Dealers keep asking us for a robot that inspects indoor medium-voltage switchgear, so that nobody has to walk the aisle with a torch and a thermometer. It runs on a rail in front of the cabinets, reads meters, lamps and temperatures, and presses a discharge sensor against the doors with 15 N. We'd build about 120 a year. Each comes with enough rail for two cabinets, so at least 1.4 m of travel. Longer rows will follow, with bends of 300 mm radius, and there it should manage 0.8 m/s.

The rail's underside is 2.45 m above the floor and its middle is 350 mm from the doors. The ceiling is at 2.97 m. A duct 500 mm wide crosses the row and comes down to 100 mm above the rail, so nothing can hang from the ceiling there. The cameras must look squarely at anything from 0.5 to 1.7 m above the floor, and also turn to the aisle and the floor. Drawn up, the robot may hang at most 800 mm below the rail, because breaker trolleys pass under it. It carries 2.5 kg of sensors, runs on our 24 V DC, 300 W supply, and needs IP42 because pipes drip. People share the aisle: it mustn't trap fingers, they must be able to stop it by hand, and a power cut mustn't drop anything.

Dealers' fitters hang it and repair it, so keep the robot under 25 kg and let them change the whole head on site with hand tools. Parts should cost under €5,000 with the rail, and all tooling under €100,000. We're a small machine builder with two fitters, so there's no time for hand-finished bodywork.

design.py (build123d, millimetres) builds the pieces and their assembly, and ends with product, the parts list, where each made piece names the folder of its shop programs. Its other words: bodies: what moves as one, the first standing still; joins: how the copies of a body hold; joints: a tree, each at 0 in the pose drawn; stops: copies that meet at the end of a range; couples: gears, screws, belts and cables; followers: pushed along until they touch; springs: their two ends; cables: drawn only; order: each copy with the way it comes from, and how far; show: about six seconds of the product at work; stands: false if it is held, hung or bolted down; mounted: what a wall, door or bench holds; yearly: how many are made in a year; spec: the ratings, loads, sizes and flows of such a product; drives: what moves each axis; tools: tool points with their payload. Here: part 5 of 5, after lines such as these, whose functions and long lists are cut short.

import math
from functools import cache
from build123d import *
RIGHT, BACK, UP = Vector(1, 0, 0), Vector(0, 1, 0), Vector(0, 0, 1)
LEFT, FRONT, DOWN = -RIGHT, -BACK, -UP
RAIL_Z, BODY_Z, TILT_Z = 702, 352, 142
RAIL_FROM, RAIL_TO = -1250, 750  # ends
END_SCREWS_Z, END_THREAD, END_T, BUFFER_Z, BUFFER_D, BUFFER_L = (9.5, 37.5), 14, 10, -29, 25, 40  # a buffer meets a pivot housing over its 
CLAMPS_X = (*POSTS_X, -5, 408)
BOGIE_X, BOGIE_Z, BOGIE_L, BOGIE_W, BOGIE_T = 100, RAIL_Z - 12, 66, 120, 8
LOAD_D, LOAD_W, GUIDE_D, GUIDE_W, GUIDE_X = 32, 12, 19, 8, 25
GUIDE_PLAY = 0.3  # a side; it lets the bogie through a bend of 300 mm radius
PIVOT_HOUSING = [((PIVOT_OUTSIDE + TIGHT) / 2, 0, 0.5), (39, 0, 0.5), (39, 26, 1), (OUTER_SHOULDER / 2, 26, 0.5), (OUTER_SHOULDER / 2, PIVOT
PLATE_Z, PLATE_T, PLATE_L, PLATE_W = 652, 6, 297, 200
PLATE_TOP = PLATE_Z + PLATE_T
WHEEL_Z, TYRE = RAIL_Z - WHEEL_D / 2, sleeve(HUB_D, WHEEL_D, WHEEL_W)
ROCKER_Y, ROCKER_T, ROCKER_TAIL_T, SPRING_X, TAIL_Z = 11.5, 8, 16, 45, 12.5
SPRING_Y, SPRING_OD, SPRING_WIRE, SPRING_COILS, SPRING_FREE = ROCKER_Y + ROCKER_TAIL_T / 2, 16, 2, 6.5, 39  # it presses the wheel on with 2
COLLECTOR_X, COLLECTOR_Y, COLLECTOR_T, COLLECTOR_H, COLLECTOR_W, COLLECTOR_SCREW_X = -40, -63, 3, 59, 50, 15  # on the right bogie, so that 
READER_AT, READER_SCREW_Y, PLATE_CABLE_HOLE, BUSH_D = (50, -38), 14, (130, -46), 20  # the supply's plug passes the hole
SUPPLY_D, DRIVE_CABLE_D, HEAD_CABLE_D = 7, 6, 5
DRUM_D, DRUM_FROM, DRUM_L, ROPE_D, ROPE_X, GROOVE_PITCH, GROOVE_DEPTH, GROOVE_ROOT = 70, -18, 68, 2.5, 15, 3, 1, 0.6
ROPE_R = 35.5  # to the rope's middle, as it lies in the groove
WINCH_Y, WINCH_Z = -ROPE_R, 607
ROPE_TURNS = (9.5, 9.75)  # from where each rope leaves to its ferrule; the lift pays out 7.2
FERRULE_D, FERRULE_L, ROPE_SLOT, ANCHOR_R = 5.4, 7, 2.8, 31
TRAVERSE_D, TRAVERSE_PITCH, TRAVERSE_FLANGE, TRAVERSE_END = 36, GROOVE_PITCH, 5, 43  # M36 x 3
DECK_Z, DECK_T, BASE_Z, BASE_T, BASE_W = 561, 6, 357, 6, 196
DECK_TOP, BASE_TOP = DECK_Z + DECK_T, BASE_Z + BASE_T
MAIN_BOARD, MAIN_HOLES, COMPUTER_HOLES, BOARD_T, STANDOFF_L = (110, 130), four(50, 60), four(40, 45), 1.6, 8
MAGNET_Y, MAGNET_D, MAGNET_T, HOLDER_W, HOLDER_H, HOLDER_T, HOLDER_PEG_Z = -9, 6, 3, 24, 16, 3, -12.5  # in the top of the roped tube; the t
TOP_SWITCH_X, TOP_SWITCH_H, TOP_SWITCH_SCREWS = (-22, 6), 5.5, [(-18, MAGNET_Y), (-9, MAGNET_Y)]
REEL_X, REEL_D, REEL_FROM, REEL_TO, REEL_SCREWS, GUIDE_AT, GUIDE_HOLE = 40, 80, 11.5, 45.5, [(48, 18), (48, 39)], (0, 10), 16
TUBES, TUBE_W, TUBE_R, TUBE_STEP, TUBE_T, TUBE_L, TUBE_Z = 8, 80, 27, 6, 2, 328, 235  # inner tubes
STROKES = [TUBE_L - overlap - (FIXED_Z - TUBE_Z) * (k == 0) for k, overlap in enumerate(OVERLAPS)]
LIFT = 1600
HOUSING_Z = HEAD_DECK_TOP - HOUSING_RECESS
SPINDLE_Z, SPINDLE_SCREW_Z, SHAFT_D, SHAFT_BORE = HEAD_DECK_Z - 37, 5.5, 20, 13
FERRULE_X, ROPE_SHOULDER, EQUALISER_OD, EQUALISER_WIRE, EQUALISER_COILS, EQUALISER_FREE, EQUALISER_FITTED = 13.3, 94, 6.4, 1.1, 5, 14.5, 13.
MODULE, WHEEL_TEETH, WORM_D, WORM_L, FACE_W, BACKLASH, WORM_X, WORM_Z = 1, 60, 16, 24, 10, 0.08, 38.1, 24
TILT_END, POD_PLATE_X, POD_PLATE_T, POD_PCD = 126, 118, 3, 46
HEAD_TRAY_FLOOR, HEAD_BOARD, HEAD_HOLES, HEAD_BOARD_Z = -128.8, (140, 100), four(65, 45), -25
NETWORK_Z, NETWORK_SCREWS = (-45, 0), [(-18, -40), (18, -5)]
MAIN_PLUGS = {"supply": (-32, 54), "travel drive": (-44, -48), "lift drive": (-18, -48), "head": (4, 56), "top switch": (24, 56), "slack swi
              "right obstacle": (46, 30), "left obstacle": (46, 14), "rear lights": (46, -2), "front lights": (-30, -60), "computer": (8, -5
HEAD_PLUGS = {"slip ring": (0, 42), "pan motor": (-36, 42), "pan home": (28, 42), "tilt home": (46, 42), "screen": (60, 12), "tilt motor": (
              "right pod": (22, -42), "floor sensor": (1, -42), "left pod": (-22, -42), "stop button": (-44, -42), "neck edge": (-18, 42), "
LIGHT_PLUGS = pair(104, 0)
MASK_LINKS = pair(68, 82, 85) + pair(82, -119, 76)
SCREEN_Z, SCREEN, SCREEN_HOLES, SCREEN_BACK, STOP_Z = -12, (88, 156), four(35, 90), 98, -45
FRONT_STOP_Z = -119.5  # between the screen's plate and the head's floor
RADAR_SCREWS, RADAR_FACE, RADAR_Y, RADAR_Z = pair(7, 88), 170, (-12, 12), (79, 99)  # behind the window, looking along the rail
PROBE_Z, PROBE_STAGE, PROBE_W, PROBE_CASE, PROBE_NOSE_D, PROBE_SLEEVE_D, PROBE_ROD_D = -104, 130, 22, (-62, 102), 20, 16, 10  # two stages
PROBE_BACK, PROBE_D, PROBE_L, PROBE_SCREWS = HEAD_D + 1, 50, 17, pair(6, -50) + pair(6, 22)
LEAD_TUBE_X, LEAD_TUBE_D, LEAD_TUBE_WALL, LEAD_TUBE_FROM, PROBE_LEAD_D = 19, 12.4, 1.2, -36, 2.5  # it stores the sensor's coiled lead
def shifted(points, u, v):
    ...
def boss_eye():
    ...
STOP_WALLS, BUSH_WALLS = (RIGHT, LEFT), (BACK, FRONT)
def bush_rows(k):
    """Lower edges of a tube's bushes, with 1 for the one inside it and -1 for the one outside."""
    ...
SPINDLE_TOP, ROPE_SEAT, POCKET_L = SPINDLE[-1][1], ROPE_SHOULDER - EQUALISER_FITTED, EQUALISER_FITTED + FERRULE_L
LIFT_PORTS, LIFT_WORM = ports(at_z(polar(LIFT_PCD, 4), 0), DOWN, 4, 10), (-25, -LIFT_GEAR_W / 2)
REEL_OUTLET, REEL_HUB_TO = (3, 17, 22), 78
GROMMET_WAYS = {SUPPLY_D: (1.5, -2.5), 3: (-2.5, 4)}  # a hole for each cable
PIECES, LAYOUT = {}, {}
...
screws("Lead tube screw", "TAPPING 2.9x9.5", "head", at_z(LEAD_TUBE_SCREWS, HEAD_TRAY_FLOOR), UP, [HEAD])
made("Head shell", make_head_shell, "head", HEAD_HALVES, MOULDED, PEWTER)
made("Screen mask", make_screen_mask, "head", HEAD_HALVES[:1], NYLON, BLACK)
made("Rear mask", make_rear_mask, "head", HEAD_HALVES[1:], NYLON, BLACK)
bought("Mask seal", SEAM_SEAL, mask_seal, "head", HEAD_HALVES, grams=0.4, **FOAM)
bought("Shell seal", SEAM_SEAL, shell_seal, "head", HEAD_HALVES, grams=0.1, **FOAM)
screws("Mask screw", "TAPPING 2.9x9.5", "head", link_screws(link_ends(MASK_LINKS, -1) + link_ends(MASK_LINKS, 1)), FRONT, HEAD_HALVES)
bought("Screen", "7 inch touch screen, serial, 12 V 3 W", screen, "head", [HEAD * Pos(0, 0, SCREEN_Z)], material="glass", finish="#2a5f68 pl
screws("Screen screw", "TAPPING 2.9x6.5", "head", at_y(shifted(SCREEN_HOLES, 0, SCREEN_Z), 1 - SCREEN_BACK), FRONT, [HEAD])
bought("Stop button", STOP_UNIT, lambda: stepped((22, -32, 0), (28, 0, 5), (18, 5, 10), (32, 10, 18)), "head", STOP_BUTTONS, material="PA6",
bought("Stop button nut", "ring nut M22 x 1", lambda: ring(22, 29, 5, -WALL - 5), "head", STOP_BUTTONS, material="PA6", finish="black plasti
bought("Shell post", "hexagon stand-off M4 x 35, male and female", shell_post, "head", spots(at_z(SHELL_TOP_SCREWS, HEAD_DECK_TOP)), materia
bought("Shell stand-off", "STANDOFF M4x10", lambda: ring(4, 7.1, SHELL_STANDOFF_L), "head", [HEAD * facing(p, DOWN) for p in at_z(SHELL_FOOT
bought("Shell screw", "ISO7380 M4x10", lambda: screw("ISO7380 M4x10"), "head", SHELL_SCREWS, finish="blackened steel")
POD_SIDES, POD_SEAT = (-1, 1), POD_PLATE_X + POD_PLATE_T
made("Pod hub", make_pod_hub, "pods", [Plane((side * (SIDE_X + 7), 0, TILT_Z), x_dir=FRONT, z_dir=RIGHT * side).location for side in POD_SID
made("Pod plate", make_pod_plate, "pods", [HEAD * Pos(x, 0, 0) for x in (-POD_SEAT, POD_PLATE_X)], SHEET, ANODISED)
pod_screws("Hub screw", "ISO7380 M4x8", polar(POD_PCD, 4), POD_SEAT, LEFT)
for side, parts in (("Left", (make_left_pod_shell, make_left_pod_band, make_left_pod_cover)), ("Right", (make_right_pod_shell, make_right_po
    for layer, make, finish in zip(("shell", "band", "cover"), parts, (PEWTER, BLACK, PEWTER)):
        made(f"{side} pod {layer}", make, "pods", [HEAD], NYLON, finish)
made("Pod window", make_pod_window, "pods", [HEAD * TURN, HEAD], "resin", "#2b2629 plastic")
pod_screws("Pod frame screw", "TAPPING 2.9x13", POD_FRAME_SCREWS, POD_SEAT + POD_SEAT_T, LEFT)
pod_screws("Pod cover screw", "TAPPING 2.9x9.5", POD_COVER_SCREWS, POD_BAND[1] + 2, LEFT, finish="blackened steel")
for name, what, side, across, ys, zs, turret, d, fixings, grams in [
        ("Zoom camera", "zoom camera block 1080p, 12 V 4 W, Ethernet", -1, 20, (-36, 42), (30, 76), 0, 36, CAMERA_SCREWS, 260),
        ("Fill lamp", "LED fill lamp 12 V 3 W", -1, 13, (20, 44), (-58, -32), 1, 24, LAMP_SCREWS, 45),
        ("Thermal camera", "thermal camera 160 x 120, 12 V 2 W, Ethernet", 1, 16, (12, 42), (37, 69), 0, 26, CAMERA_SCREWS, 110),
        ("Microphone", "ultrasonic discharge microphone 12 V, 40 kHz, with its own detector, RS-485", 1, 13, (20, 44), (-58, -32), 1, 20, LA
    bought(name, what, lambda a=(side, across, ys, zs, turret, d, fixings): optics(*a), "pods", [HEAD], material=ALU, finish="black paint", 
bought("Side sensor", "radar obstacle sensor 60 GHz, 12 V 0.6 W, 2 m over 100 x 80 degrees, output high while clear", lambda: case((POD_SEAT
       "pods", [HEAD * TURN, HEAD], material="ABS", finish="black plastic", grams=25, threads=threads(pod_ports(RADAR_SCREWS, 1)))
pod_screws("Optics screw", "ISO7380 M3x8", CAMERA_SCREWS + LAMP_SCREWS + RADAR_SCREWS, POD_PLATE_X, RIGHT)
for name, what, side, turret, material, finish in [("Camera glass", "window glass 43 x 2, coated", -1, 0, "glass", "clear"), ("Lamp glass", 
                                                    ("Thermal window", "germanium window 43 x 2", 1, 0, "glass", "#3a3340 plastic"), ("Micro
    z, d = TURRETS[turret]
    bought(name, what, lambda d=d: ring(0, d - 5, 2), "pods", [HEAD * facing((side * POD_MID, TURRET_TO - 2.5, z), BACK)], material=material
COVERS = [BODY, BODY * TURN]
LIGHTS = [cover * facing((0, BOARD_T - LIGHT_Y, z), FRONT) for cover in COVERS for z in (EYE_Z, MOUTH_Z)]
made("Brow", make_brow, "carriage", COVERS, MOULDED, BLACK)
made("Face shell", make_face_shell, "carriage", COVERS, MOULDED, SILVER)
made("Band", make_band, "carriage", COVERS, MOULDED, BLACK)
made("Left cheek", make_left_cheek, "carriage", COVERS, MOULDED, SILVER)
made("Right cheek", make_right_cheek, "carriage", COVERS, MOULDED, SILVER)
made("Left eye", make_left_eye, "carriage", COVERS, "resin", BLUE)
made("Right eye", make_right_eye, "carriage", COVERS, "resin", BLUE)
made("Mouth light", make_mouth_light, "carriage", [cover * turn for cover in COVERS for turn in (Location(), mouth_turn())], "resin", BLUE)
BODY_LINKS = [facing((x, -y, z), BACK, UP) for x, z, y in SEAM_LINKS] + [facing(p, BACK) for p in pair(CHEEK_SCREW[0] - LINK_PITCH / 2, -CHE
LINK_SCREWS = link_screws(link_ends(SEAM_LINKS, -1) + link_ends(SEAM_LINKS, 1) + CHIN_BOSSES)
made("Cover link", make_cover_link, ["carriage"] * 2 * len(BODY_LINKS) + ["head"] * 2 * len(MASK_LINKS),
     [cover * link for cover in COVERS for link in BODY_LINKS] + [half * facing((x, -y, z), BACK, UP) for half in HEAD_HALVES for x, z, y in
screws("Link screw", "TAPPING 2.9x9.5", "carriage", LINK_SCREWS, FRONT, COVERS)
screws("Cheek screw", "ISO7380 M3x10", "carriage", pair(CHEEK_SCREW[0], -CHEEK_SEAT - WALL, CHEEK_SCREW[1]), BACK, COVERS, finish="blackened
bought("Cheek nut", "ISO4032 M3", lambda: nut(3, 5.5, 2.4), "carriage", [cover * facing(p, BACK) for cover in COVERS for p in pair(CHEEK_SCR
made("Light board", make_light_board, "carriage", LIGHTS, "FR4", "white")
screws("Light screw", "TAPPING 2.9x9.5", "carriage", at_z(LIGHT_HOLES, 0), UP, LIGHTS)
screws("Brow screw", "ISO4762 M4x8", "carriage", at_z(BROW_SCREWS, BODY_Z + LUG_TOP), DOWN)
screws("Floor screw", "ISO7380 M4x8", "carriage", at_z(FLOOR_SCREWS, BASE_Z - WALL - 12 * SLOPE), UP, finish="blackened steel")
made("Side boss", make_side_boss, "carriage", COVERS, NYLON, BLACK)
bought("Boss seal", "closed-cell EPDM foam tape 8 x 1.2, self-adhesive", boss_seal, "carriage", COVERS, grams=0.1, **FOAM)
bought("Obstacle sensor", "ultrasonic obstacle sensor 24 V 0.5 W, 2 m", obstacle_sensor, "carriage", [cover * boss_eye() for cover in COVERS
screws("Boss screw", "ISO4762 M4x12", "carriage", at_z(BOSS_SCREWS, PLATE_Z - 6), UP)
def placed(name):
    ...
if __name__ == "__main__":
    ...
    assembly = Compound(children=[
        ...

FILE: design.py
        *placed("Collar screw"),  # Collar screw
        *placed("Pinch screw"),  # Pinch screw
        *placed("Tube screw"),  # Tube screw
        *placed("Pan spindle"),  # Pan spindle
        *placed("Spindle screw"),  # Spindle screw
        *placed("Rope ferrule"),  # Rope ferrule
        *placed("Rope spring"),  # Rope spring
        *placed("Head plug"),  # Head plug
        *placed("Neck plate"),  # Neck plate
        *placed("Slip ring"),  # Slip ring
        *placed("Slip ring rotor"),  # Slip ring rotor
        *placed("Pan bearing inner"),  # Pan bearing inner
        *placed("Pan bearing outer"),  # Pan bearing outer
        *placed("Pan housing"),  # Pan housing
        *placed("Head deck"),  # Head deck
        *placed("Housing screw"),  # Housing screw
        *placed("Neck gutter"),  # Neck gutter
        *placed("Gutter screw"),  # Gutter screw
        *placed("Neck edge"),  # Neck edge
        *placed("Pan spacer"),  # Pan spacer
        *placed("Worm wheel"),  # Worm wheel
        *placed("Home vane"),  # Home vane
        *placed("Vane screw"),  # Vane screw
        *placed("Key"),  # Key
        *placed("Locknut"),  # Locknut
        *placed("Worm bracket"),  # Worm bracket
        *placed("Worm bracket screw"),  # Worm bracket screw
        *placed("Worm bracket dowel"),  # Worm bracket dowel
        *placed("Worm"),  # Worm
        *placed("Worm bearing inner"),  # Worm bearing inner
        *placed("Worm bearing outer"),  # Worm bearing outer
        *placed("Near worm bearing inner"),  # Near worm bearing inner
        *placed("Near worm bearing outer"),  # Near worm bearing outer
        *placed("Coupling"),  # Coupling
        *placed("Coupling screw"),  # Coupling screw
        *placed("Motor mount"),  # Motor mount
        *placed("Stepper"),  # Stepper
        *placed("Stepper shaft"),  # Stepper shaft
        *placed("Stepper screw"),  # Stepper screw
        *placed("Home sensor"),  # Home sensor
        *placed("Sensor screw"),  # Sensor screw
        *placed("Head side"),  # Head side
        *placed("Side screw"),  # Side screw
        *placed("Side dowel"),  # Side dowel
        *placed("Tilt stop pin"),  # Tilt stop pin
        *placed("Tilt shaft"),  # Tilt shaft
        *placed("Tilt stop finger"),  # Tilt stop finger
        *placed("Shaft grommet"),  # Shaft grommet
        *placed("Tilt bearing inner"),  # Tilt bearing inner
        *placed("Tilt bearing outer"),  # Tilt bearing outer
        *placed("Head tray"),  # Head tray
        *placed("Upper tray grommet"),  # Upper tray grommet
        *placed("Lower tray grommet"),  # Lower tray grommet
        *placed("Head tray screw"),  # Head tray screw
        *placed("Head stand-off"),  # Head stand-off
        *placed("Head board"),  # Head board
        *placed("Head board screw"),  # Head board screw
        *placed("Floor sensor"),  # Floor sensor
        *placed("Floor sensor screw"),  # Floor sensor screw
        *placed("Network switch"),  # Network switch
        *placed("Network screw"),  # Network screw
        *placed("Probe actuator"),  # Probe actuator
        *placed("Probe sleeve"),  # Probe sleeve
        *placed("Probe rod"),  # Probe rod
        *placed("Actuator screw"),  # Actuator screw
        *placed("Discharge sensor"),  # Discharge sensor
        *placed("Lead tube"),  # Lead tube
        *placed("Lead tube screw"),  # Lead tube screw
        *placed("Head shell"),  # Head shell
        *placed("Screen mask"),  # Screen mask
        *placed("Rear mask"),  # Rear mask
        *placed("Mask seal"),  # Mask seal
        *placed("Shell seal"),  # Shell seal
        *placed("Mask screw"),  # Mask screw
        *placed("Screen"),  # Screen
        *placed("Screen screw"),  # Screen screw
        *placed("Stop button"),  # Stop button
        *placed("Stop button nut"),  # Stop button nut
        *placed("Shell post"),  # Shell post
        *placed("Shell stand-off"),  # Shell stand-off
        *placed("Shell screw"),  # Shell screw
        *placed("Pod hub"),  # Pod hub
        *placed("Pod plate"),  # Pod plate
        *placed("Hub screw"),  # Hub screw
        *placed("Left pod shell"),  # Left pod shell
        *placed("Left pod band"),  # Left pod band
        *placed("Left pod cover"),  # Left pod cover
        *placed("Right pod shell"),  # Right pod shell
        *placed("Right pod band"),  # Right pod band
        *placed("Right pod cover"),  # Right pod cover
        *placed("Pod window"),  # Pod window
        *placed("Pod frame screw"),  # Pod frame screw
        *placed("Pod cover screw"),  # Pod cover screw
        *placed("Zoom camera"),  # Zoom camera
        *placed("Fill lamp"),  # Fill lamp
        *placed("Thermal camera"),  # Thermal camera
        *placed("Microphone"),  # Microphone
        *placed("Side sensor"),  # Side sensor
        *placed("Optics screw"),  # Optics screw
        *placed("Camera glass"),  # Camera glass
        *placed("Lamp glass"),  # Lamp glass
        *placed("Thermal window"),  # Thermal window
        *placed("Microphone mesh"),  # Microphone mesh
        *placed("Brow"),  # Brow
        *placed("Face shell"),  # Face shell
        *placed("Band"),  # Band
        *placed("Left cheek"),  # Left cheek
        *placed("Right cheek"),  # Right cheek
        *placed("Left eye"),  # Left eye
        *placed("Right eye"),  # Right eye
        *placed("Mouth light"),  # Mouth light
        *placed("Cover link"),  # Cover link
        *placed("Link screw"),  # Link screw
        *placed("Cheek screw"),  # Cheek screw
        *placed("Cheek nut"),  # Cheek nut
        *placed("Light board"),  # Light board
        *placed("Light screw"),  # Light screw
        *placed("Brow screw"),  # Brow screw
        *placed("Floor screw"),  # Floor screw
        *placed("Side boss"),  # Side boss
        *placed("Boss seal"),  # Boss seal
        *placed("Obstacle sensor"),  # Obstacle sensor
        *placed("Boss screw"),  # Boss screw
    ])


# ---------------------------------------------------------------- order of assembly

def copies(name, *numbers):
    return [f"{name}-{k}" for k in numbers or range(1, len(LAYOUT[name][1]) + 1)]


def put(name, way=None, travel=60, *numbers):
    step = {"put": [name] if name[0] == "@" else copies(name, *numbers)}
    return {**step, "from": list(way), "travel": travel} if way else step


def first(name, *numbers):
    return {"put": copies(name, *numbers)}


def axial(names, *numbers, travel=40, sign=1):
    """Steps that bring each copy in along its own z axis; several names are the parts of one unit."""
    names, steps = [names] if isinstance(names, str) else names, {}
    for k in numbers or range(1, len(LAYOUT[names[0]][1]) + 1):
        way = tuple(round(v, 6) for v in Plane(LAYOUT[names[0]][1][k - 1]).z_dir * sign)
        steps.setdefault(way, []).extend(f"{name}-{k}" for name in names)
    return [{"put": some, "from": list(way), "travel": travel} for way, some in steps.items()]


def span(k, count):
    """The numbers of the k-th set of that many copies."""
    return range((k - 1) * count + 1, k * count + 1)


def group(name, steps, way, travel):
    return [{"group": name, "steps": steps}, put(f"@{name}", way, travel)]


def rings(name):
    return [f"{name} inner", f"{name} outer"]


def tube_name(k):
    return f"Tube {TUBE_W - k * TUBE_STEP}"


def fitted_to(k, fittings):
    return [n for n, (tube, place) in enumerate(fittings, 1) if tube == k]


def bushes_of(k):
    """Each half's copy, the wall that it lies on, and 1 if it lies inside."""
    return [(f"{bush_name(k + (hand > 0), way.Y * hand < 0)}-{1 + (hand > 0)}", way, hand) for z, hand in bush_rows(k) for way in BUSH_WALLS]


def tube_steps(k):
    onto = lambda copy, away, inside: {"put": [copy], "path": [list(away * 4), list(DOWN * 50 if inside else away * 20)]}
    steps = [first(tube_name(k)), *[onto(copy, -way * hand, hand > 0) for copy, way, hand in bushes_of(k)]]
    for name, fittings in (("Bush peg", BUSH_PEGS), ("Glide pad", PADS)):
        walls = {n: Plane(fittings[n - 1][1]) for n in fitted_to(k, fittings)}
        steps += [onto(f"{name}-{n}", -wall.z_dir, wall.origin.Z < TUBE_Z + TUBE_L / 2) for n, wall in walls.items()]
    return steps + [step for name in ("Pad spring", "Plunger") if k for step in axial(name, *fitted_to(k, SPRUNG), travel=10)]


def nest_steps(k):
    """Tube k comes up over those inside it; the next one's stops are then screwed on through its notches."""
    stops = fitted_to(k + 1, CLOSERS)
    return group(f"tube {k}", tube_steps(k), DOWN, 400) + [step for name in ("Closing stop", "Closing stop screw") if stops for step in axial(name, *stops, travel=20)]


def placed_by(steps):
    return [copy for step in steps for copy in (placed_by(step["steps"]) if "group" in step else step["put"]) if copy[0] != "@"]


def mast_drawn_out(steps, before, by):
    """Those steps, with all that stands round the last tube raised off it."""
    body_of = lambda name, n: LAYOUT[name][2][int(n) - 1]
    return [{**step, "aside": {copy: list(UP * by) for copy in placed_by(before) if body_of(*copy.rsplit("-", 1)) != "mast"}} for step in steps]


def bogie_steps(k):
    posts = [step for n in span(k, 2) for step in group(f"roller post {n}", [first("Roller post", n), *axial(["Load roller stud", "Load roller"], n)], UP, 50)]
    housing = [first("Pivot housing", k), *axial(rings("Pivot bearing"), k, sign=-1), *axial("Pivot pin", k, sign=-1), *axial("Pivot spacer", k)]
    current = group("collector", [first("Collector bracket"), put("Collector", UP), *axial("Collector screw")], FRONT, 70) if k == 2 else []
    counters = [{"put": copies("Counter roller sleeve", *span(k, 2)) + copies("Counter roller", *span(k, 2)), "from": list(UP), "travel": 20}, *axial("Counter pin", *span(k, 2), sign=-1)]
    return [first("Bogie plate", k), *counters, *axial(["Guide roller stud", "Guide roller"], *span(k, 4)), *posts, *current, *axial("Post screw", *span(k, 4)),
            *group(f"pivot {k}", housing, DOWN, 40), *axial("Pin screw", *span(k, 4)), *axial("Pivot ring", k, sign=-1)]


def worm_steps(k):
    return [first("Worm bracket", k), *axial(rings("Worm bearing"), k, travel=70), *axial("Worm", k, travel=70), *axial(rings("Near worm bearing"), k), *axial("Coupling", k),
            *axial("Motor mount", k), *axial(["Stepper", "Stepper shaft"], k), *axial("Stepper screw", *span(k, 4)), *axial("Coupling screw", *span(k, 2))]


def wheel_steps(k):
    return [first("Worm wheel", k), *axial("Home vane", k, sign=-1), *axial("Vane screw", *span(k, 2))]


def tray_steps(k, tray_name):
    nuts = [{"put": [f"Tray nut-{n}"], "from": list(Plane(TRAY_NUTS[n - 1]).z_dir), "travel": 10} for n in span(k, 4)]
    return [first(tray_name), *nuts, *axial("Tray bush", k, travel=10)]


def cover_steps(k):
    out = FRONT if k == 1 else BACK
    lights = [put("Mouth light", -out, 40, n) for n in span(k, 2)]
    band = [first("Band", k), *lights, put("Left cheek", DOWN - UP.cross(out), 60, k), put("Right cheek", DOWN + UP.cross(out), 60, k)]
    return [first("Face shell", k), put("Left eye", -out, 140, k), put("Right eye", -out, 140, k), put("Brow", UP, 80, k), *group(f"chin {k}", band, DOWN, 80),
            *axial("Cover link", *span(k, len(BODY_LINKS))), *axial("Link screw", *span(k, len(LINK_SCREWS))), *axial("Cheek screw", *span(k, 2)), *axial("Cheek nut", *span(k, 2)),
            put("Light board", -out, 110, *span(k, 2)), *axial("Light screw", *span(k, 8))]


def mask_steps(k, name, out):
    links = [2 * len(BODY_LINKS) + n for n in span(k, len(MASK_LINKS))]
    return [first("Head shell", k), put("Shell seal", -out, 10, k), *group(f"mask {k}", [first(name), {**first("Mask seal", k), "in_place": "wound"}], out, 60),
            *axial("Cover link", *links), *axial("Mask screw", *span(k, 2 * len(MASK_LINKS)))]


def pod_steps(k, side, optics_names, windows):
    out = RIGHT * POD_SIDES[k - 1]
    inside = [first("Pod plate", k), put("Pod hub", -out, 30, k), *axial("Hub screw", *span(k, 4)), *[put(name, out) for name in optics_names], put("Side sensor", out, 60, k), *axial("Optics screw", *span(k, 6)),
              put(f"{side} pod shell", -out), put(f"{side} pod band", out), *axial("Pod frame screw", *span(k, 4)), *[put(name, BACK, 20) for name in windows]]
    return [*group(f"pod {k}", inside, out, 70), *axial("Locknut", k + 1),
            *group(f"pod cover {k}", [first(f"{side} pod cover"), put("Pod window", -out, 40, k)], out, 50), *axial("Pod cover screw", *span(k, 4))]


FRAME_STEPS = [
    *tube_steps(TUBES - 1), {"put": ["Magnet holder-1"], "path": [list(BACK * 3), list(UP * 30)]}, put("Top magnet", UP, 10), *[step for k in range(TUBES - 2, -1, -1) for step in nest_steps(k)],
    put("Base plate", DOWN, 220), put("Neck collar", DOWN, 210), *axial("Tube screw"), *axial("Pinch screw"), *axial("Collar screw"), put("Servo drive", UP, 220), put("Modem", UP, 220), *axial("Unit screw"),
    *group("board tray", [*tray_steps(1, "Board tray"), *axial("Main stand-off", sign=-1, travel=12), *axial("Main board"), *axial("Main board screw")], RIGHT, 60),
    *group("computer tray", [*tray_steps(2, "Computer tray"), put("Computer", LEFT), *axial("Computer screw")], LEFT, 60), *axial("Tray foot screw"),
    put("Rear panel", BACK), *axial("Panel foot screw")]
PAN_STEPS = [
    put("Neck plate", DOWN, 80),
    *group("head deck", [first("Pan housing"), *axial(rings("Pan bearing"), 1, sign=-1), *axial(rings("Pan bearing"), 2, sign=-1), put("Head deck", DOWN), *axial("Housing screw"),
                         *axial("Home sensor", 1), *axial("Sensor screw", 1, 2), *axial("Neck gutter"), *axial("Gutter screw"), *axial("Neck edge"), *axial("Shell post")], DOWN, 90),
    put("Pan spacer", DOWN), {"put": ["Key-1"], "path": [list(RIGHT * 3), list(DOWN * 40)]}, *group("pan wheel", wheel_steps(1), DOWN, 50), *axial("Locknut", 1), *axial(["Slip ring", "Slip ring rotor"], sign=-1),
    *group("pan drive", worm_steps(1), LEFT, 100), *axial("Worm bracket dowel", 1, 2), *axial("Worm bracket screw", 1, 2), *axial("Side dowel", sign=-1)]
TILT_STEPS = [
    first("Tilt shaft"), put("Shaft grommet", BACK, 20), *axial("Tilt stop finger"), put("Key", FRONT, 10, 4), *group("tilt wheel", wheel_steps(2), RIGHT, 80),
    *group("left side", [first("Head side", 1), *axial(rings("Tilt bearing"), 1), *axial("Tilt stop pin")], LEFT, 50),
    *group("right side", [first("Head side", 2), *axial(rings("Tilt bearing"), 2, sign=-1), *axial("Home sensor", 2), *axial("Sensor screw", 3, 4)], RIGHT, 60),
    *group("tilt drive", worm_steps(2), BACK, 60), *axial("Worm bracket dowel", 3, 4), *axial("Worm bracket screw", 3, 4), put("Key", FRONT, 10, 2, 3)]
HEAD_TRAY_STEPS = [first("Head tray"), put("Upper tray grommet", FRONT, 10), put("Lower tray grommet", FRONT, 10), *axial("Head stand-off", sign=-1, travel=12), *axial("Shell stand-off", sign=-1, travel=14),
                   put("Network switch", BACK), *axial("Network screw"), *axial("Head board"), *axial("Head board screw"), put("Floor sensor", DOWN), *axial("Floor sensor screw"),
                   {"put": ["Probe actuator-1", "Probe sleeve-1", "Probe rod-1"], "from": list(BACK), "travel": 120}, *axial("Actuator screw"), put("Lead tube", UP), *axial("Lead tube screw")]
DECK_STEPS = [first("Winch deck"), put("Top switch", UP), *axial("Top switch screw"), put("Cable guide", UP, 20), put("Cable bush", UP, 20), put("Slack switch", UP), *axial("Slack switch screw"),
              put("Cable reel", UP), *axial("Reel screw")]
WINCH_STEPS = [
    {"put": ["Spline shaft-1", "Spline sleeve-1"]}, *group("drum", [first("Drum"), *[put("Drum ferrule", Plane(anchor).z_dir, 10, n) for n, anchor in enumerate(ANCHOR_PLANES, 1)]], RIGHT, 140),
    *axial("Drum cap", travel=110), *axial("Cap screw"), *axial("Traverse screw", travel=70), *axial("Traverse bolt"), put("Traverse nut", RIGHT), *axial(rings("Winch bearing")),
    put("Nut bracket", RIGHT), *axial("Nut screw"), put("Rope keeper", LEFT, 20), put("Winch key", BACK, 10),
    *group("lift drive", [first("Motor bracket"), *axial(["Lift motor", "Lift motor shaft"], sign=-1), *axial("Lift motor screw")], LEFT, 80), *axial("Winch washer"), *axial("Winch screw"),
    *group("winch deck", DECK_STEPS, DOWN, 160), *axial("Deck screw")]
ROCKER_STEPS = [
    first("Rocker"), *axial("Rocker bush"), *axial(["Travel motor", "Travel motor shaft"], sign=-1), *axial("Travel motor screw"),
    *group("drive wheel", [first("Wheel hub"), *axial("Tyre")], FRONT, 40), *axial("Wheel washer"), *axial("Wheel screw")]
CARRIAGE_STEPS = [
    first("Carriage plate"), put("Rocker fork", UP), *axial("Fork screw"), put("Spring sleeve", UP), put("Drive spring", UP), *group("rocker", ROCKER_STEPS, UP, 200), *axial("Rocker pin", sign=-1, travel=30), *axial("Spring guide", travel=50),
    put("Hood seal", UP), put("Drive hood", UP), *axial("Hood screw"), put("Tag reader", UP), *axial("Reader screw"), put("Roof grommet", UP, 20),
    *[step for k in (1, 2) for step in group(f"bogie {k}", bogie_steps(k), UP, 60)], *axial("Pivot screw"),
    *[step for k in (1, 2) for step in group(f"side boss {k}", [first("Side boss", k), *axial("Obstacle sensor", k), put("Boss seal", UP, 30, k)], DOWN, 30)], *axial("Boss screw"),
    {**first("Roof seal"), "in_place": "wound"}]
HOIST_STEPS = [*FRAME_STEPS, *group("winch", WINCH_STEPS, UP, 120), *axial("Tray top screw"), *axial("Panel top screw")]
# The winch pays both ropes, and the reel its cable, out of the foot of the mast. There, in the open, the ferrules are seated and the plug is locked; the spindle then
# goes up into its socket. Two screws take the whole head off again.
SPINDLE_STEPS = [first("Pan spindle"), put("Head plug", UP, 20), *[put(name, way, 10, n) for n, way in ((1, LEFT), (2, RIGHT)) for name in ("Rope spring", "Rope ferrule")]]
ROBOT_STEPS = [
    *HOIST_STEPS, *group("spindle", SPINDLE_STEPS, DOWN, 90), *mast_drawn_out(axial("Spindle screw"), HOIST_STEPS, 20),
    *PAN_STEPS, *group("tilt axis", TILT_STEPS, DOWN, 130), *axial("Side screw"), *group("head tray", HEAD_TRAY_STEPS, FRONT, 120), *axial("Head tray screw"),
    *pod_steps(1, "Left", ("Zoom camera", "Fill lamp"), ("Camera glass", "Lamp glass")), *pod_steps(2, "Right", ("Thermal camera", "Microphone"), ("Thermal window", "Microphone mesh")),
    *group("head rear", [*mask_steps(2, "Rear mask", BACK), *axial("Stop button", 1), *axial("Stop button nut", 1, sign=-1)], BACK, 200),
    *group("head front", [*mask_steps(1, "Screen mask", FRONT), *axial("Stop button", 2), *axial("Stop button nut", 2, sign=-1), put("Screen", BACK, 110), *axial("Screen screw")], FRONT, 200), *axial("Shell screw"), *axial("Discharge sensor"),
    *group("carriage", CARRIAGE_STEPS, UP, 220), *axial("Bracket screw"),
    *group("front cover", cover_steps(1), FRONT, 150), *group("rear cover", cover_steps(2), BACK, 150), *axial("Brow screw"), *axial("Floor screw")]
RAIL_L = RAIL_TO - RAIL_FROM
ORDER = [
    first("Rail"), put("Position tag", DOWN, 10), put("Conductor strip", RIGHT, RAIL_L + 10), put("Conductor", RIGHT, RAIL_L + 10), *[put("Slot nut", RIGHT, RAIL_TO - x + 30, k) for k, x in enumerate(CLAMPS_X, 1)],
    put("Rail clamp", UP), *axial("Clamp screw"), put("Hanger post", UP), put("Outrigger", FRONT), *axial("Clamp bolt"), put("Upright angle", FRONT), put("Hanger brace", LEFT),
    *axial("Hanger bolt", travel=60), *axial("Hanger nut", travel=15), *group("robot", ROBOT_STEPS, RIGHT, RAIL_TO + 250),
    put("End plate", LEFT, 30, 1), put("End plate", RIGHT, 30, 2), *axial("End screw"), *axial("Buffer", travel=15), *axial("Feed socket"), *axial("Feed screw")]


# ---------------------------------------------------------------- joins and joints

def joined(how, *pairs):
    return [[a, b, how] for a, b in pairs]


def each(a, b, how):
    """Copies of a, shared out evenly over those of b."""
    some, hosts = copies(a), copies(b)
    return [[name, hosts[k * len(hosts) // len(some)], how] for k, name in enumerate(some)]


# Screws, studs and nuts in metal all go in with medium thread-locker, which is not listed
# The pegs hold pads and bushes against the joints' drag, and the next tube keeps them in; those of the bushes are welded ultrasonically
JOINS = [
    *each("Rocker pin", "Rocker fork", "press"), *each("Rocker bush", "Rocker", "press"),
    *each("Tyre", "Wheel hub", "glue"), *each("Winch bearing inner", "Spline shaft", "press"), *each("Position tag", "Rail", "glue"),
    *each("Counter pin", "Bogie plate", "press"), *each("Hood seal", "Carriage plate", "glue"), *each("Roof grommet", "Carriage plate", "press"),
    *each("Roof seal", "Carriage plate", "glue"), *each("Boss seal", "Side boss", "glue"), *each("Shell seal", "Head shell", "glue"), *each("Neck edge", "Neck gutter", "glue"),
    *joined("glue", ("Mask seal-1", "Screen mask-1"), ("Mask seal-2", "Rear mask-1"), ("Magnet holder-1", "Tube 38-1"), ("Top magnet-1", "Magnet holder-1")),
    *joined("press", ("Cable guide-1", "Winch deck-1"), ("Cable bush-1", "Winch deck-1"), ("Tray bush-1", "Board tray-1"), ("Tray bush-2", "Computer tray-1")),
    *joined("glue", ("Shaft grommet-1", "Tilt shaft-1"), ("Upper tray grommet-1", "Head tray-1"), ("Lower tray grommet-1", "Head tray-1")),
    *each("Winch bearing outer", "Nut bracket", "press"), *each("Shell stand-off", "Head tray", "press"), *each("Side dowel", "Head deck", "press"), *each("Tilt stop finger", "Tilt shaft", "press"),
    *[[pin, "Head side-1", "press"] for pin in copies("Tilt stop pin")], *[[f"Worm bracket dowel-{n}", "Head deck-1" if n < 3 else "Head side-2", "press"] for n in range(1, 5)],
    *[[f"Tray nut-{n}", "Board tray-1" if n < 5 else "Computer tray-1", "press"] for n in range(1, 9)], *each("Main stand-off", "Board tray", "press"), *each("Head stand-off", "Head tray", "press"),
    *[[f"{name}-{n}", f"{tube_name(k)}-1", "press"] for name, fittings in (("Glide pad", PADS), ("Bush peg", BUSH_PEGS)) for n, (k, place) in enumerate(fittings, 1)],
    *[[f"Bush peg-{n}", bush, "weld"] for k in range(TUBES) for n, (bush, way, hand) in zip(fitted_to(k, BUSH_PEGS), twice(bushes_of(k)))],
    *each("Neck collar", "Tube 80", "clamp"), *each("Slip ring", "Pan spindle", "glue"), *each("Head plug", "Pan spindle", "glue"), *each("Pan bearing outer", "Pan housing", "press"), *each("Tilt bearing outer", "Head side", "press"),
    *each("Worm bearing inner", "Worm", "press"), *each("Worm bearing outer", "Worm bracket", "press"), *each("Near worm bearing inner", "Worm", "press"), *each("Near worm bearing outer", "Worm bracket", "press"),
    *each("Left eye", "Face shell", "glue"), *each("Right eye", "Face shell", "glue"), *each("Mouth light", "Band", "glue"), *each("Obstacle sensor", "Side boss", "glue"),
    *joined("glue", ("Pod window-1", "Left pod cover-1"), ("Pod window-2", "Right pod cover-1"), ("Camera glass-1", "Left pod band-1"), ("Lamp glass-1", "Left pod band-1"),
            ("Thermal window-1", "Right pod band-1"), ("Microphone mesh-1", "Right pod band-1"))]


def joint(name, kind, on, moves, at, axis, **facts):
    return {"name": name, "type": kind, "on": on, "moves": moves, "at": list(at), "axis": list(axis), **facts}


BOGIE_REACH = BOGIE_X + PIVOT_HOUSING[1][0] + BUFFER_L
TRAVEL = [RAIL_FROM + BOGIE_REACH, RAIL_TO - BOGIE_REACH]
SWIVEL = math.degrees(GUIDE_PLAY / GUIDE_X)  # on the straight rail; a bend of 300 mm radius turns each bogie 19.5 degrees, and none is drawn
ROPE_RATE = math.radians(ROPE_R)  # mm of rope a degree
WINCH_TURN = LIFT / ROPE_RATE
JOINTS = [
    joint("travel", "slide", "rail", "carriage", (0, 0, RAIL_Z), RIGHT, range=TRAVEL),
    *[joint(f"{body} swivel", "hinge", "carriage", body, place.position, UP, slack=True, range=[-SWIVEL, SWIVEL]) for body, place in zip(BOGIE_BODIES, BOGIES)],
    *[joint(f"load roller {k + 1}", "hinge", BOGIE_BODIES[k // 2], f"load roller {k + 1}", p + way * 10, BACK) for k, (p, way) in enumerate(LOADS)],
    *[joint(f"guide roller {k + 1}", "hinge", BOGIE_BODIES[k // 4], f"guide roller {k + 1}", p + UP * 7, UP) for k, p in enumerate(GUIDES)],
    *[joint(f"counter roller {k + 1}", "hinge", BOGIE_BODIES[k // 2], f"counter roller {k + 1}", p, BACK) for k, (p, way) in enumerate(COUNTERS)],
    joint("rocker", "hinge", "carriage", "rocker", FORK_PIN, BACK, range=[0, 2]),  # as the tyre wears, or off the rail, it rises 3.6 degrees more, to the head of the spring guide
    joint("drive wheel", "hinge", "rocker", "drive wheel", (0, 0, WHEEL_Z), BACK),
    joint("winch", "hinge", "carriage", "winch shaft", (0, WINCH_Y, WINCH_Z), LEFT, range=[0, WINCH_TURN]),
    joint("drum shift", "slide", "winch shaft", "drum", (0, WINCH_Y, WINCH_Z), LEFT, range=[0, WINCH_TURN / 360 * TRAVERSE_PITCH]),
    joint("lift", "cord", "carriage", "mast", (-ROPE_X, 0, DECK_Z), DOWN, range=[0, LIFT]),  # two ropes carry the mast, and its tube slides in stage 6
    *[joint(STAGES[k], "slide", STAGES[k - 1], STAGES[k], (0, 0, TUBE_Z), DOWN, range=[0, stroke]) for k, stroke in enumerate(STROKES[:-1], 1)],
    joint("pan", "hinge", "mast", "head", (0, 0, HOUSING_Z), UP, range=[-180, 180]),
    joint("tilt", "hinge", "head", "pods", (0, 0, TILT_Z), RIGHT, range=[-90, 90]),
    *[joint(body, "hinge", "head", body, worm.position, Plane(worm).z_dir) for body, worm in zip(WORM_BODIES, WORMS)],
    joint("probe", "slide", "head", "probe sleeve", PROBE.position, BACK, range=[0, PROBE_STAGE]),  # the rod runs out as far again
    joint("probe rod", "slide", "probe sleeve", "probe", PROBE.position, BACK, range=[0, PROBE_STAGE])]
COUPLES = [
    {"follows": "drive wheel", "drive": "travel", "between": ["Tyre-1", "Rail-1"], "friction": True},
    *[{"follows": f"load roller {k}", "drive": "travel", "ratio": -math.degrees(2 / LOAD_D), "between": [f"Load roller-{k}", "Rail-1"], "friction": True} for k in range(1, 5)],
    {"follows": "lift", "drive": "winch", "ratio": ROPE_RATE, "drum": "Drum-1"},
    {"follows": "drum shift", "drive": "winch", "ratio": TRAVERSE_PITCH / 360, "between": ["Traverse screw-1", "Traverse nut-1"]},
    {"follows": "pan worm", "drive": "pan", "ratio": -WHEEL_TEETH, "between": ["Worm-1", "Worm wheel-1"]},
    {"follows": "tilt worm", "drive": "tilt", "ratio": WHEEL_TEETH, "between": ["Worm-2", "Worm wheel-2"]},
    {"follows": "probe rod", "drive": "probe", "ratio": 1, "between": ["Probe rod-1", "Probe sleeve-1"], "unit": True}]
STOPS = [
    *[{"joint": "travel", "at": end, "between": [f"Pivot housing-{k}", f"Buffer-{k}"]} for k, end in enumerate(TRAVEL, 1)],
    *[{"joint": STAGES[k], "at": 0, "between": [f"Closing stop-{fitted_to(k, CLOSERS)[0]}", f"{tube_name(k - 1)}-1"]} for k in range(2, TUBES - 1)],
    *[{"joint": STAGES[k], "at": STROKES[k - 1], "between": copies("Glide pad", fitted_to(k, PADS)[-2], fitted_to(k - 1, PADS)[0])} for k in range(1, TUBES - 1)]]


# ---------------------------------------------------------------- cables

def cable(d, *runs, finish="black rubber"):
    """Runs (body, points); each point takes its direction from its neighbours."""
    stops = [(body, Vector(p)) for body, points in runs for p in points]
    ways = [(stops[min(k + 1, len(stops) - 1)][1] - stops[max(k - 1, 0)][1]).normalized() for k in range(len(stops))]
    return {"d": d, "finish": finish, "through": [[body, list(p), list(way)] for (body, p), way in zip(stops, ways)]}


def plug(board, at, rise=18, top=BOARD_T):
    """From a plug, straight off its board."""
    return [(board * Pos(*at, z)).position for z in (top, top + rise)]


def from_main(name, *points, d=4, bogie=()):
    return cable(d, ("carriage", [*plug(MAIN, MAIN_PLUGS[name]), *points]), ("right bogie", bogie))


def from_head(name, *points, d=3, pod=(), probe=()):
    """Points are measured from the tilt axis."""
    lifted = lambda some: [Vector(p) + UP * TILT_Z for p in some]
    return cable(d, ("head", [*plug(HEAD_PCB, HEAD_PLUGS[name], 11), *lifted(points)]), ("pods", lifted(pod)), ("probe", lifted(probe)))


def to_pod(name, side, lane, *points, **more):
    x = HEAD_PLUGS[name][0]
    bore = [(side * along_x, *lane) for along_x in (24, 60, 100, TILT_END - 2)]
    return from_head(name, (x, -84, -82), (x, -66, -90), (side * 16, -20, -80), (side * 10, 26, -48), (side * 6, 34, -12), pod=[(side * 5, 17, lane[1]), (side * 10, 6 + lane[0] / 2, lane[1]), *bore, *points], **more)


def wound_rope(k):
    start, slot = (2 * k - 1) * ROPE_X, math.sqrt(ROPE_R ** 2 - ANCHOR_R ** 2)
    turns = [(start + n * GROOVE_PITCH / 8, WINCH_Y + ROPE_R * math.cos(n * math.pi / 4), WINCH_Z + ROPE_R * math.sin(n * math.pi / 4)) for n in range(round(8 * ROPE_TURNS[k]))]
    return turns + [(ANCHOR_PLANES[k] * Pos(u, 0, 0)).position for u in (-slot, -FERRULE_L, FERRULE_L / 2)]


light_plug = lambda board, k: plug(LIGHTS[board], LIGHT_PLUGS[k], -14, 0)
in_grommet = lambda d: [(*shifted([GROMMET_WAYS[d]], *PLATE_CABLE_HOLE)[0], z) for z in (PLATE_Z - 14, PLATE_Z, PLATE_TOP, PLATE_TOP + 3)]
behind_motor = lambda z: [(122, 78, z - 14), (100, 92, z), (40, 93, z), (-22, 93, z)]
# Supply rails
#   24 to 29 V, 15 A: rail conductors 1 and 2 (fused at the feed), collector, two 0.75 mm2 cores a pole, 15 A fuse on the main board. Conductors 3 and 4 carry data to the modem.
#   24 V switched: two stop relays in series, with nothing across either. Behind them a 10 ohm, 5 W wirewound resistor charges the drives, and a MOSFET bridges it
#     0.1 s later. The controller closes each relay alone and reads the voltage behind it, and so finds a welded contact.
#     7.5 A fuse and 0.75 mm2 cores to the power stage of each servo drive, which feeds its motor and brake.
#     2 A fuse, cable reel and slip ring to the head's two stepper drivers (1.5 A a phase) and the probe's bridge, which sleep until the rail is up.
#   24 V, 2 A: computer, modem, reader, lights, the drives' logic and encoders, obstacle sensors, top switch and slack switch. The slack switch ends any lowering, on an
#     obstacle or at the bottom. The top switch also goes to each drive's input: it ends hoisting, and while it is off the travel drive keeps to 35 N and 200 mm/s.
#   5 V, 0.5 A: converter on the main board, for its controller and the biased RS-485 bus to the drives, reader and head.
#   24 V, 1 A: cable reel and slip ring to the head board; Ethernet runs with it, to the network switch that joins both cameras.
#   12 V, 1.5 A and 5 V, 0.5 A: converters on the head board, for screen, cameras, network switch, lamp and sensors. Microphone and discharge sensor give their levels on the bus.
# The two stop buttons are in series on the head board: each has one contact in the line to either relay's coil, and these lines feed nothing that stores charge.
# The neck edge feeds both lines. Either button or the edge cuts all five drives in 10 ms:
# both brakes close, and the worms and the probe's screws hold by themselves. A latch, which a supervisor clears whenever the supply comes up or dips, keeps each
# relay off until the stop is reset on the screen. The lift creeps its last 60 mm at 20 mm/s.
# The lowered head travels square to the rail, so that a side sensor looks each way; travel stops unless the one ahead reports clear.
# The contact behind the discharge sensor's face gates the probe's bridge: at 15 N, or with its lead broken, the probe can only draw in.
# The leads to the screen, the stop buttons and the light boards have loops, so that a cover can be held aside while they are plugged.
CABLES = [
    *[cable(ROPE_D, ("carriage", [(side * ROPE_X, 0, z) for z in (WINCH_Z, DECK_Z)]), ("mast", [(side * FERRULE_X, 0, SPINDLE_Z + z) for z in (SPINDLE_TOP + 10, ROPE_SHOULDER, ROPE_SEAT - FERRULE_L)]), finish="steel")
      for side in (-1, 1)],
    *[cable(ROPE_D, ("drum", wound_rope(k)), finish="steel") for k in (0, 1)],
    from_main("supply", (124, -6, 548), (131, -39, 597), *in_grommet(SUPPLY_D), (124, -58, 676), (103, -70, 679), (60, -70, 678), (20, -68, 684), (0, -60, 706), d=SUPPLY_D,
              bogie=[(11, -55, 728), (COLLECTOR * Pos(-COLLECTOR_W / 2, -54, 0)).position]),
    from_main("reader", (124, 66, 548), (134, 10, 582), (128, -35, 620), *in_grommet(3), (119, -44, 670), (100, -45, 669), (82, -41, 665), (READER_AT[0] + 14, READER_AT[1], 665), d=3),
    from_main("travel drive", (116, -26, 428), (108, -54, 424), (86, -65, 422), (64, -66, 422), d=DRIVE_CABLE_D),
    from_main("lift drive", (120, 6, 442), (116, -30, 466), (76, -58, 484), (10, -60, 486), (-10, -60, 477), (-16, -60, 459), d=DRIVE_CABLE_D),
    cable(DRIVE_CABLE_D, ("rocker", [(0, 67.5, WHEEL_Z - 172), (3, 67, 478)]), ("carriage", [(30, 60, 460), (50, 36, 464), (51, -20, 488), (48, -62, 492), (44, -74, 459)])),
    cable(DRIVE_CABLE_D, ("carriage", [(LIFT_MOTOR * Pos(LIFT_WORM[0], -143, LIFT_WORM[1])).position, (-86, -62, 442), (-81, -65, 422), (-64, -66, 412)])),
    from_main("computer", (106, 50, 404), (88, 54, 391), (70, 54, 390), (48, 47, 390), (-48, 47, 390), (-72, 54, 390), (-92, 54, 400), (-94, 54, 420)),
    from_main("modem", (106, 68, 406), (88, 66, 395), (70, 66, 395), (45, 68, 395)),
    cable(4, ("carriage", [(-45, 68, 395), (-74, 66, 395), (-94, 68, 403), (-98, 70, 420)])),
    from_main("front lights", (122, 14, 428), (140, 34, 460), (146, 4, 492), (138, -40, 492), (118, -68, 466), *light_plug(1, 1)[::-1], d=3),
    from_main("rear lights", (122, 74, 486), (142, 42, 504), (150, 10, 478), (146, 30, 446), (122, 70, 446), *light_plug(3, 0)[::-1], d=3),
    cable(3, ("carriage", [*light_plug(1, 0), (-118, -84, 480), (-120, -84, 574), *light_plug(0, 0)[::-1]])),
    cable(3, ("carriage", [*light_plug(3, 1), (-119, 88, 474), (-119, 88, 577), *light_plug(2, 1)[::-1]])),
    from_main("right obstacle", (126, 56, 524), (134, 10, 568), (158, 0, 593), (COVERS[0] * boss_eye() * Pos(0, 0, -16)).position, d=3),
    from_main("left obstacle", (122, 80, 514), *behind_motor(582), (-66, 86, 584), (-112, 46, 590), (-134, 8, 595), (-160, 0, 594), (COVERS[1] * boss_eye() * Pos(0, 0, -16)).position, d=3),

    from_main("top switch", (116, 64, 544), *behind_motor(578), (-38, 76, 583), (-39, 40, 576), (-39, 8, 570), (-34, -5, 570), (TOP_SWITCH_X[0], MAGNET_Y, DECK_TOP + TOP_SWITCH_H / 2), d=3),
    from_main("slack switch", (118, 40, 544), *behind_motor(574), (-35, 76, 578), (-33, 50, 594), (-20, 34, 598), (-ROPE_X, 28, DECK_TOP + 18), d=3),
    cable(HEAD_CABLE_D, ("carriage", [*plug(MAIN, MAIN_PLUGS["head"], 12), (100, 50, 543), (88, 57, 553), (84, 58, DECK_Z), (82, 58, 574), (76, 62, 596), (REEL_X + 12, 66, DECK_TOP + REEL_D / 2)])),
    cable(HEAD_CABLE_D, ("carriage", [Vector(REEL_OUTLET) + UP * DECK_TOP, (1, 12, 578), (*GUIDE_AT, DECK_TOP), (*GUIDE_AT, DECK_Z)]),
          ("mast", [(0, 0, SPINDLE_Z + SPINDLE_TOP + HEAD_PLUG_L + z) for z in (20, 0)])),
    cable(4, ("mast", [(0, 0, SPINDLE_Z + SPINDLE_TOP - 10), (0, 0, SPINDLE_Z + 32)])),
    from_head("slip ring", (0, -85, 32), (0, -66, 39), (0, -44, 27), (0, -18, 17.5), (0, -4, 21), (0, 0, 30.5), d=4),
    from_head("pan motor", (-36, -85, 32), (-36, -66, 39), (-48, -44, 26), (-52, -6, 17), (-48, 40, 11), (-40, 76, 9), (-38, 90, 20.5)),
    from_head("pan home", (28, -85, 32), (28, -66, 39), (42, -44, 50), (52, -12, 58), (41, 0, 64), d=2),
    from_head("tilt home", (46, -85, 32), (46, -66, 39), (60, -54, 26), (76, -50, 6), (84.5, -41, 0), d=2),
    from_head("front stop button", (-64, -90, -40), (-66, -90, -84), (-52, -90, -114), (-30, -86, -124), (-11, -82, FRONT_STOP_Z)),
    from_head("screen", (56, -88, -30), (46, -90, -96), (10, -90, -100), (-30, -90, -104), (-38, -90, -40), (-22, -90, -8), (0, -97, -4), d=2),
    from_head("tilt motor", (44, -84, -82), (34, -66, -90), (48, -20, -88), (62, 17, -82)),
    from_head("floor sensor", (4, -84, -82), (12, -66, -91), (14.5, -54, -103), (13, -42, -117), (5, -30, -120), (0, -14, -119), (0, -3, -121.5), (0, 0, HEAD_TRAY_FLOOR), d=2),
    from_head("neck edge", (-18, -88, 32), (-18, -84, 80), (-18, -72, 101), (-18, -54, 104), d=2),
    from_head("network", (-34, -92, -70), (-30, -84, -85), (-27, -66, -89), (-22, -53, -77), (-12, -58, NETWORK_Z[0]), d=4),
    from_head("probe", (-8, -92, -70), (-10, -84, -85), (-11, -66, -87), (-9, -50, -82), (-8, -38, -83), (-8, -33, PROBE_Z + PROBE_W / 2)),
    from_head("probe", (4, -93, -70), (12, -84, -85), (17, -66, -91), (18.5, -50, -101), (LEAD_TUBE_X, LEAD_TUBE_FROM - 4, PROBE_Z), (LEAD_TUBE_X, LEAD_TUBE_FROM + 4, PROBE_Z), d=PROBE_LEAD_D,
              probe=[(LEAD_TUBE_X, PROBE_BACK, PROBE_Z)]),
    from_head("stop button", (-42, -84, -82), (-34, -66, -89), (-42, -36, -88), (-68, -10, -100), (-78, 30, -100), (-66, 58, -86), (-52, 46, -68), (-36, 36, -54), (-10, 48, -46), (0, 75, STOP_Z)),
    to_pod("left pod", -1, (0, 2), (-136, 2, 10), (-142, 6, 30)),
    to_pod("left pod", -1, (0, -2), (-136, 8, -8), (-140, 26, -20), (-140, 30, -32)),
    to_pod("right pod", 1, (2, 2), (132, 12, 8), (138, 24, 22), (140, 27, 37)),
    to_pod("right pod", 1, (2, -2), (132, 12, -8), (138, 26, -20), (140, 30, -32)),
    *[to_pod(name, side, (-3, 0), (side * 132, -12, 5), (side * 142, -38, 20), (side * 152, -46, 50), (side * 157, -41, 78), (side * 157, -28, 88), (side * 157, RADAR_Y[0], 89), d=2)
      for name, side in (("left pod", -1), ("right pod", 1))]]

BODIES = {"rail": []}

for piece_name, (_, _, piece_bodies) in LAYOUT.items():
    for copy, body_name in zip(copies(piece_name), piece_bodies):
        BODIES.setdefault(body_name, []).append(copy)

product = {
    "name": "Rail-mounted switchgear inspection robot",
    "yearly": 120,
    "pieces": PIECES,
    "bodies": BODIES,
    "joins": JOINS,
    "joints": JOINTS,
    "stops": STOPS,
    "couples": COUPLES,
    "followers": [{"joint": STAGES[k], "between": [f"{tube_name(k)}-1", "Neck plate-1"], "toward": 1} for k in range(1, TUBES - 1)],
    "springs": [{"copy": "Drive spring-1", "from": ["carriage", [SPRING_X, SPRING_Y, PLATE_TOP]], "to": ["rocker", [SPRING_X, SPRING_Y, WHEEL_Z + TAIL_Z]]}],
    "drives": [
        {"joint": "travel", "by": ["Travel motor-1", "Travel motor shaft-1"], "rated": 85, "peak": 100, "speed": 1000, "brake": True},  # with the head lowered, it keeps to 35 N, 200 mm/s and 0.25 m/s2
        {"joint": "winch", "by": ["Lift motor-1", "Lift motor shaft-1"], "rated": 10, "peak": 14.5, "speed": 240, "brake": True},  # the worm locks itself, on the drum's own shaft
        {"joint": "pan", "by": ["Stepper-1", "Stepper shaft-1"], "rated": 4, "peak": 6, "speed": 60},
        {"joint": "tilt", "by": ["Stepper-2", "Stepper shaft-2"], "rated": 4, "peak": 6, "speed": 40},
        {"joint": "probe", "by": ["Probe actuator-1", "Probe sleeve-1"], "rated": 50, "peak": 50, "speed": 15}],  # the sensor's contact cuts it at 15 N
    "tools": [{"on": "Tilt shaft-1", "at": [0, 0, TILT_Z], "payload_kg": 2.5}],
    "cables": CABLES,
    "order": ORDER,
    "show": [{"move": {"travel": -450}, "seconds": 1.2}, {"move": {"winch": 900 / ROPE_RATE}, "seconds": 1.5}, {"move": {"pan": 40, "tilt": 45}, "seconds": 0.8},
             {"move": {"pan": 0, "tilt": -25}, "seconds": 1}, {"move": {"probe": PROBE_STAGE}, "seconds": 0.7}, {"move": {"probe": 0}, "seconds": 0.5},
             {"move": {"tilt": 0, "winch": 0}, "seconds": 1.5}, {"move": {"travel": 0}, "seconds": 1}],
    "stands": False,
    "mounted": [*copies("Hanger post"), "Hanger brace-1"],
    # The mass is an estimate: 22 kg of robot, and 13 kg of rail and hanger.
    "spec": {"grams": 35000, "volts": 24, "watts": 300, "ip": 42, "loads": [{"on": "Discharge sensor-1", "newtons": 15, "way": list(FRONT)}]},
}
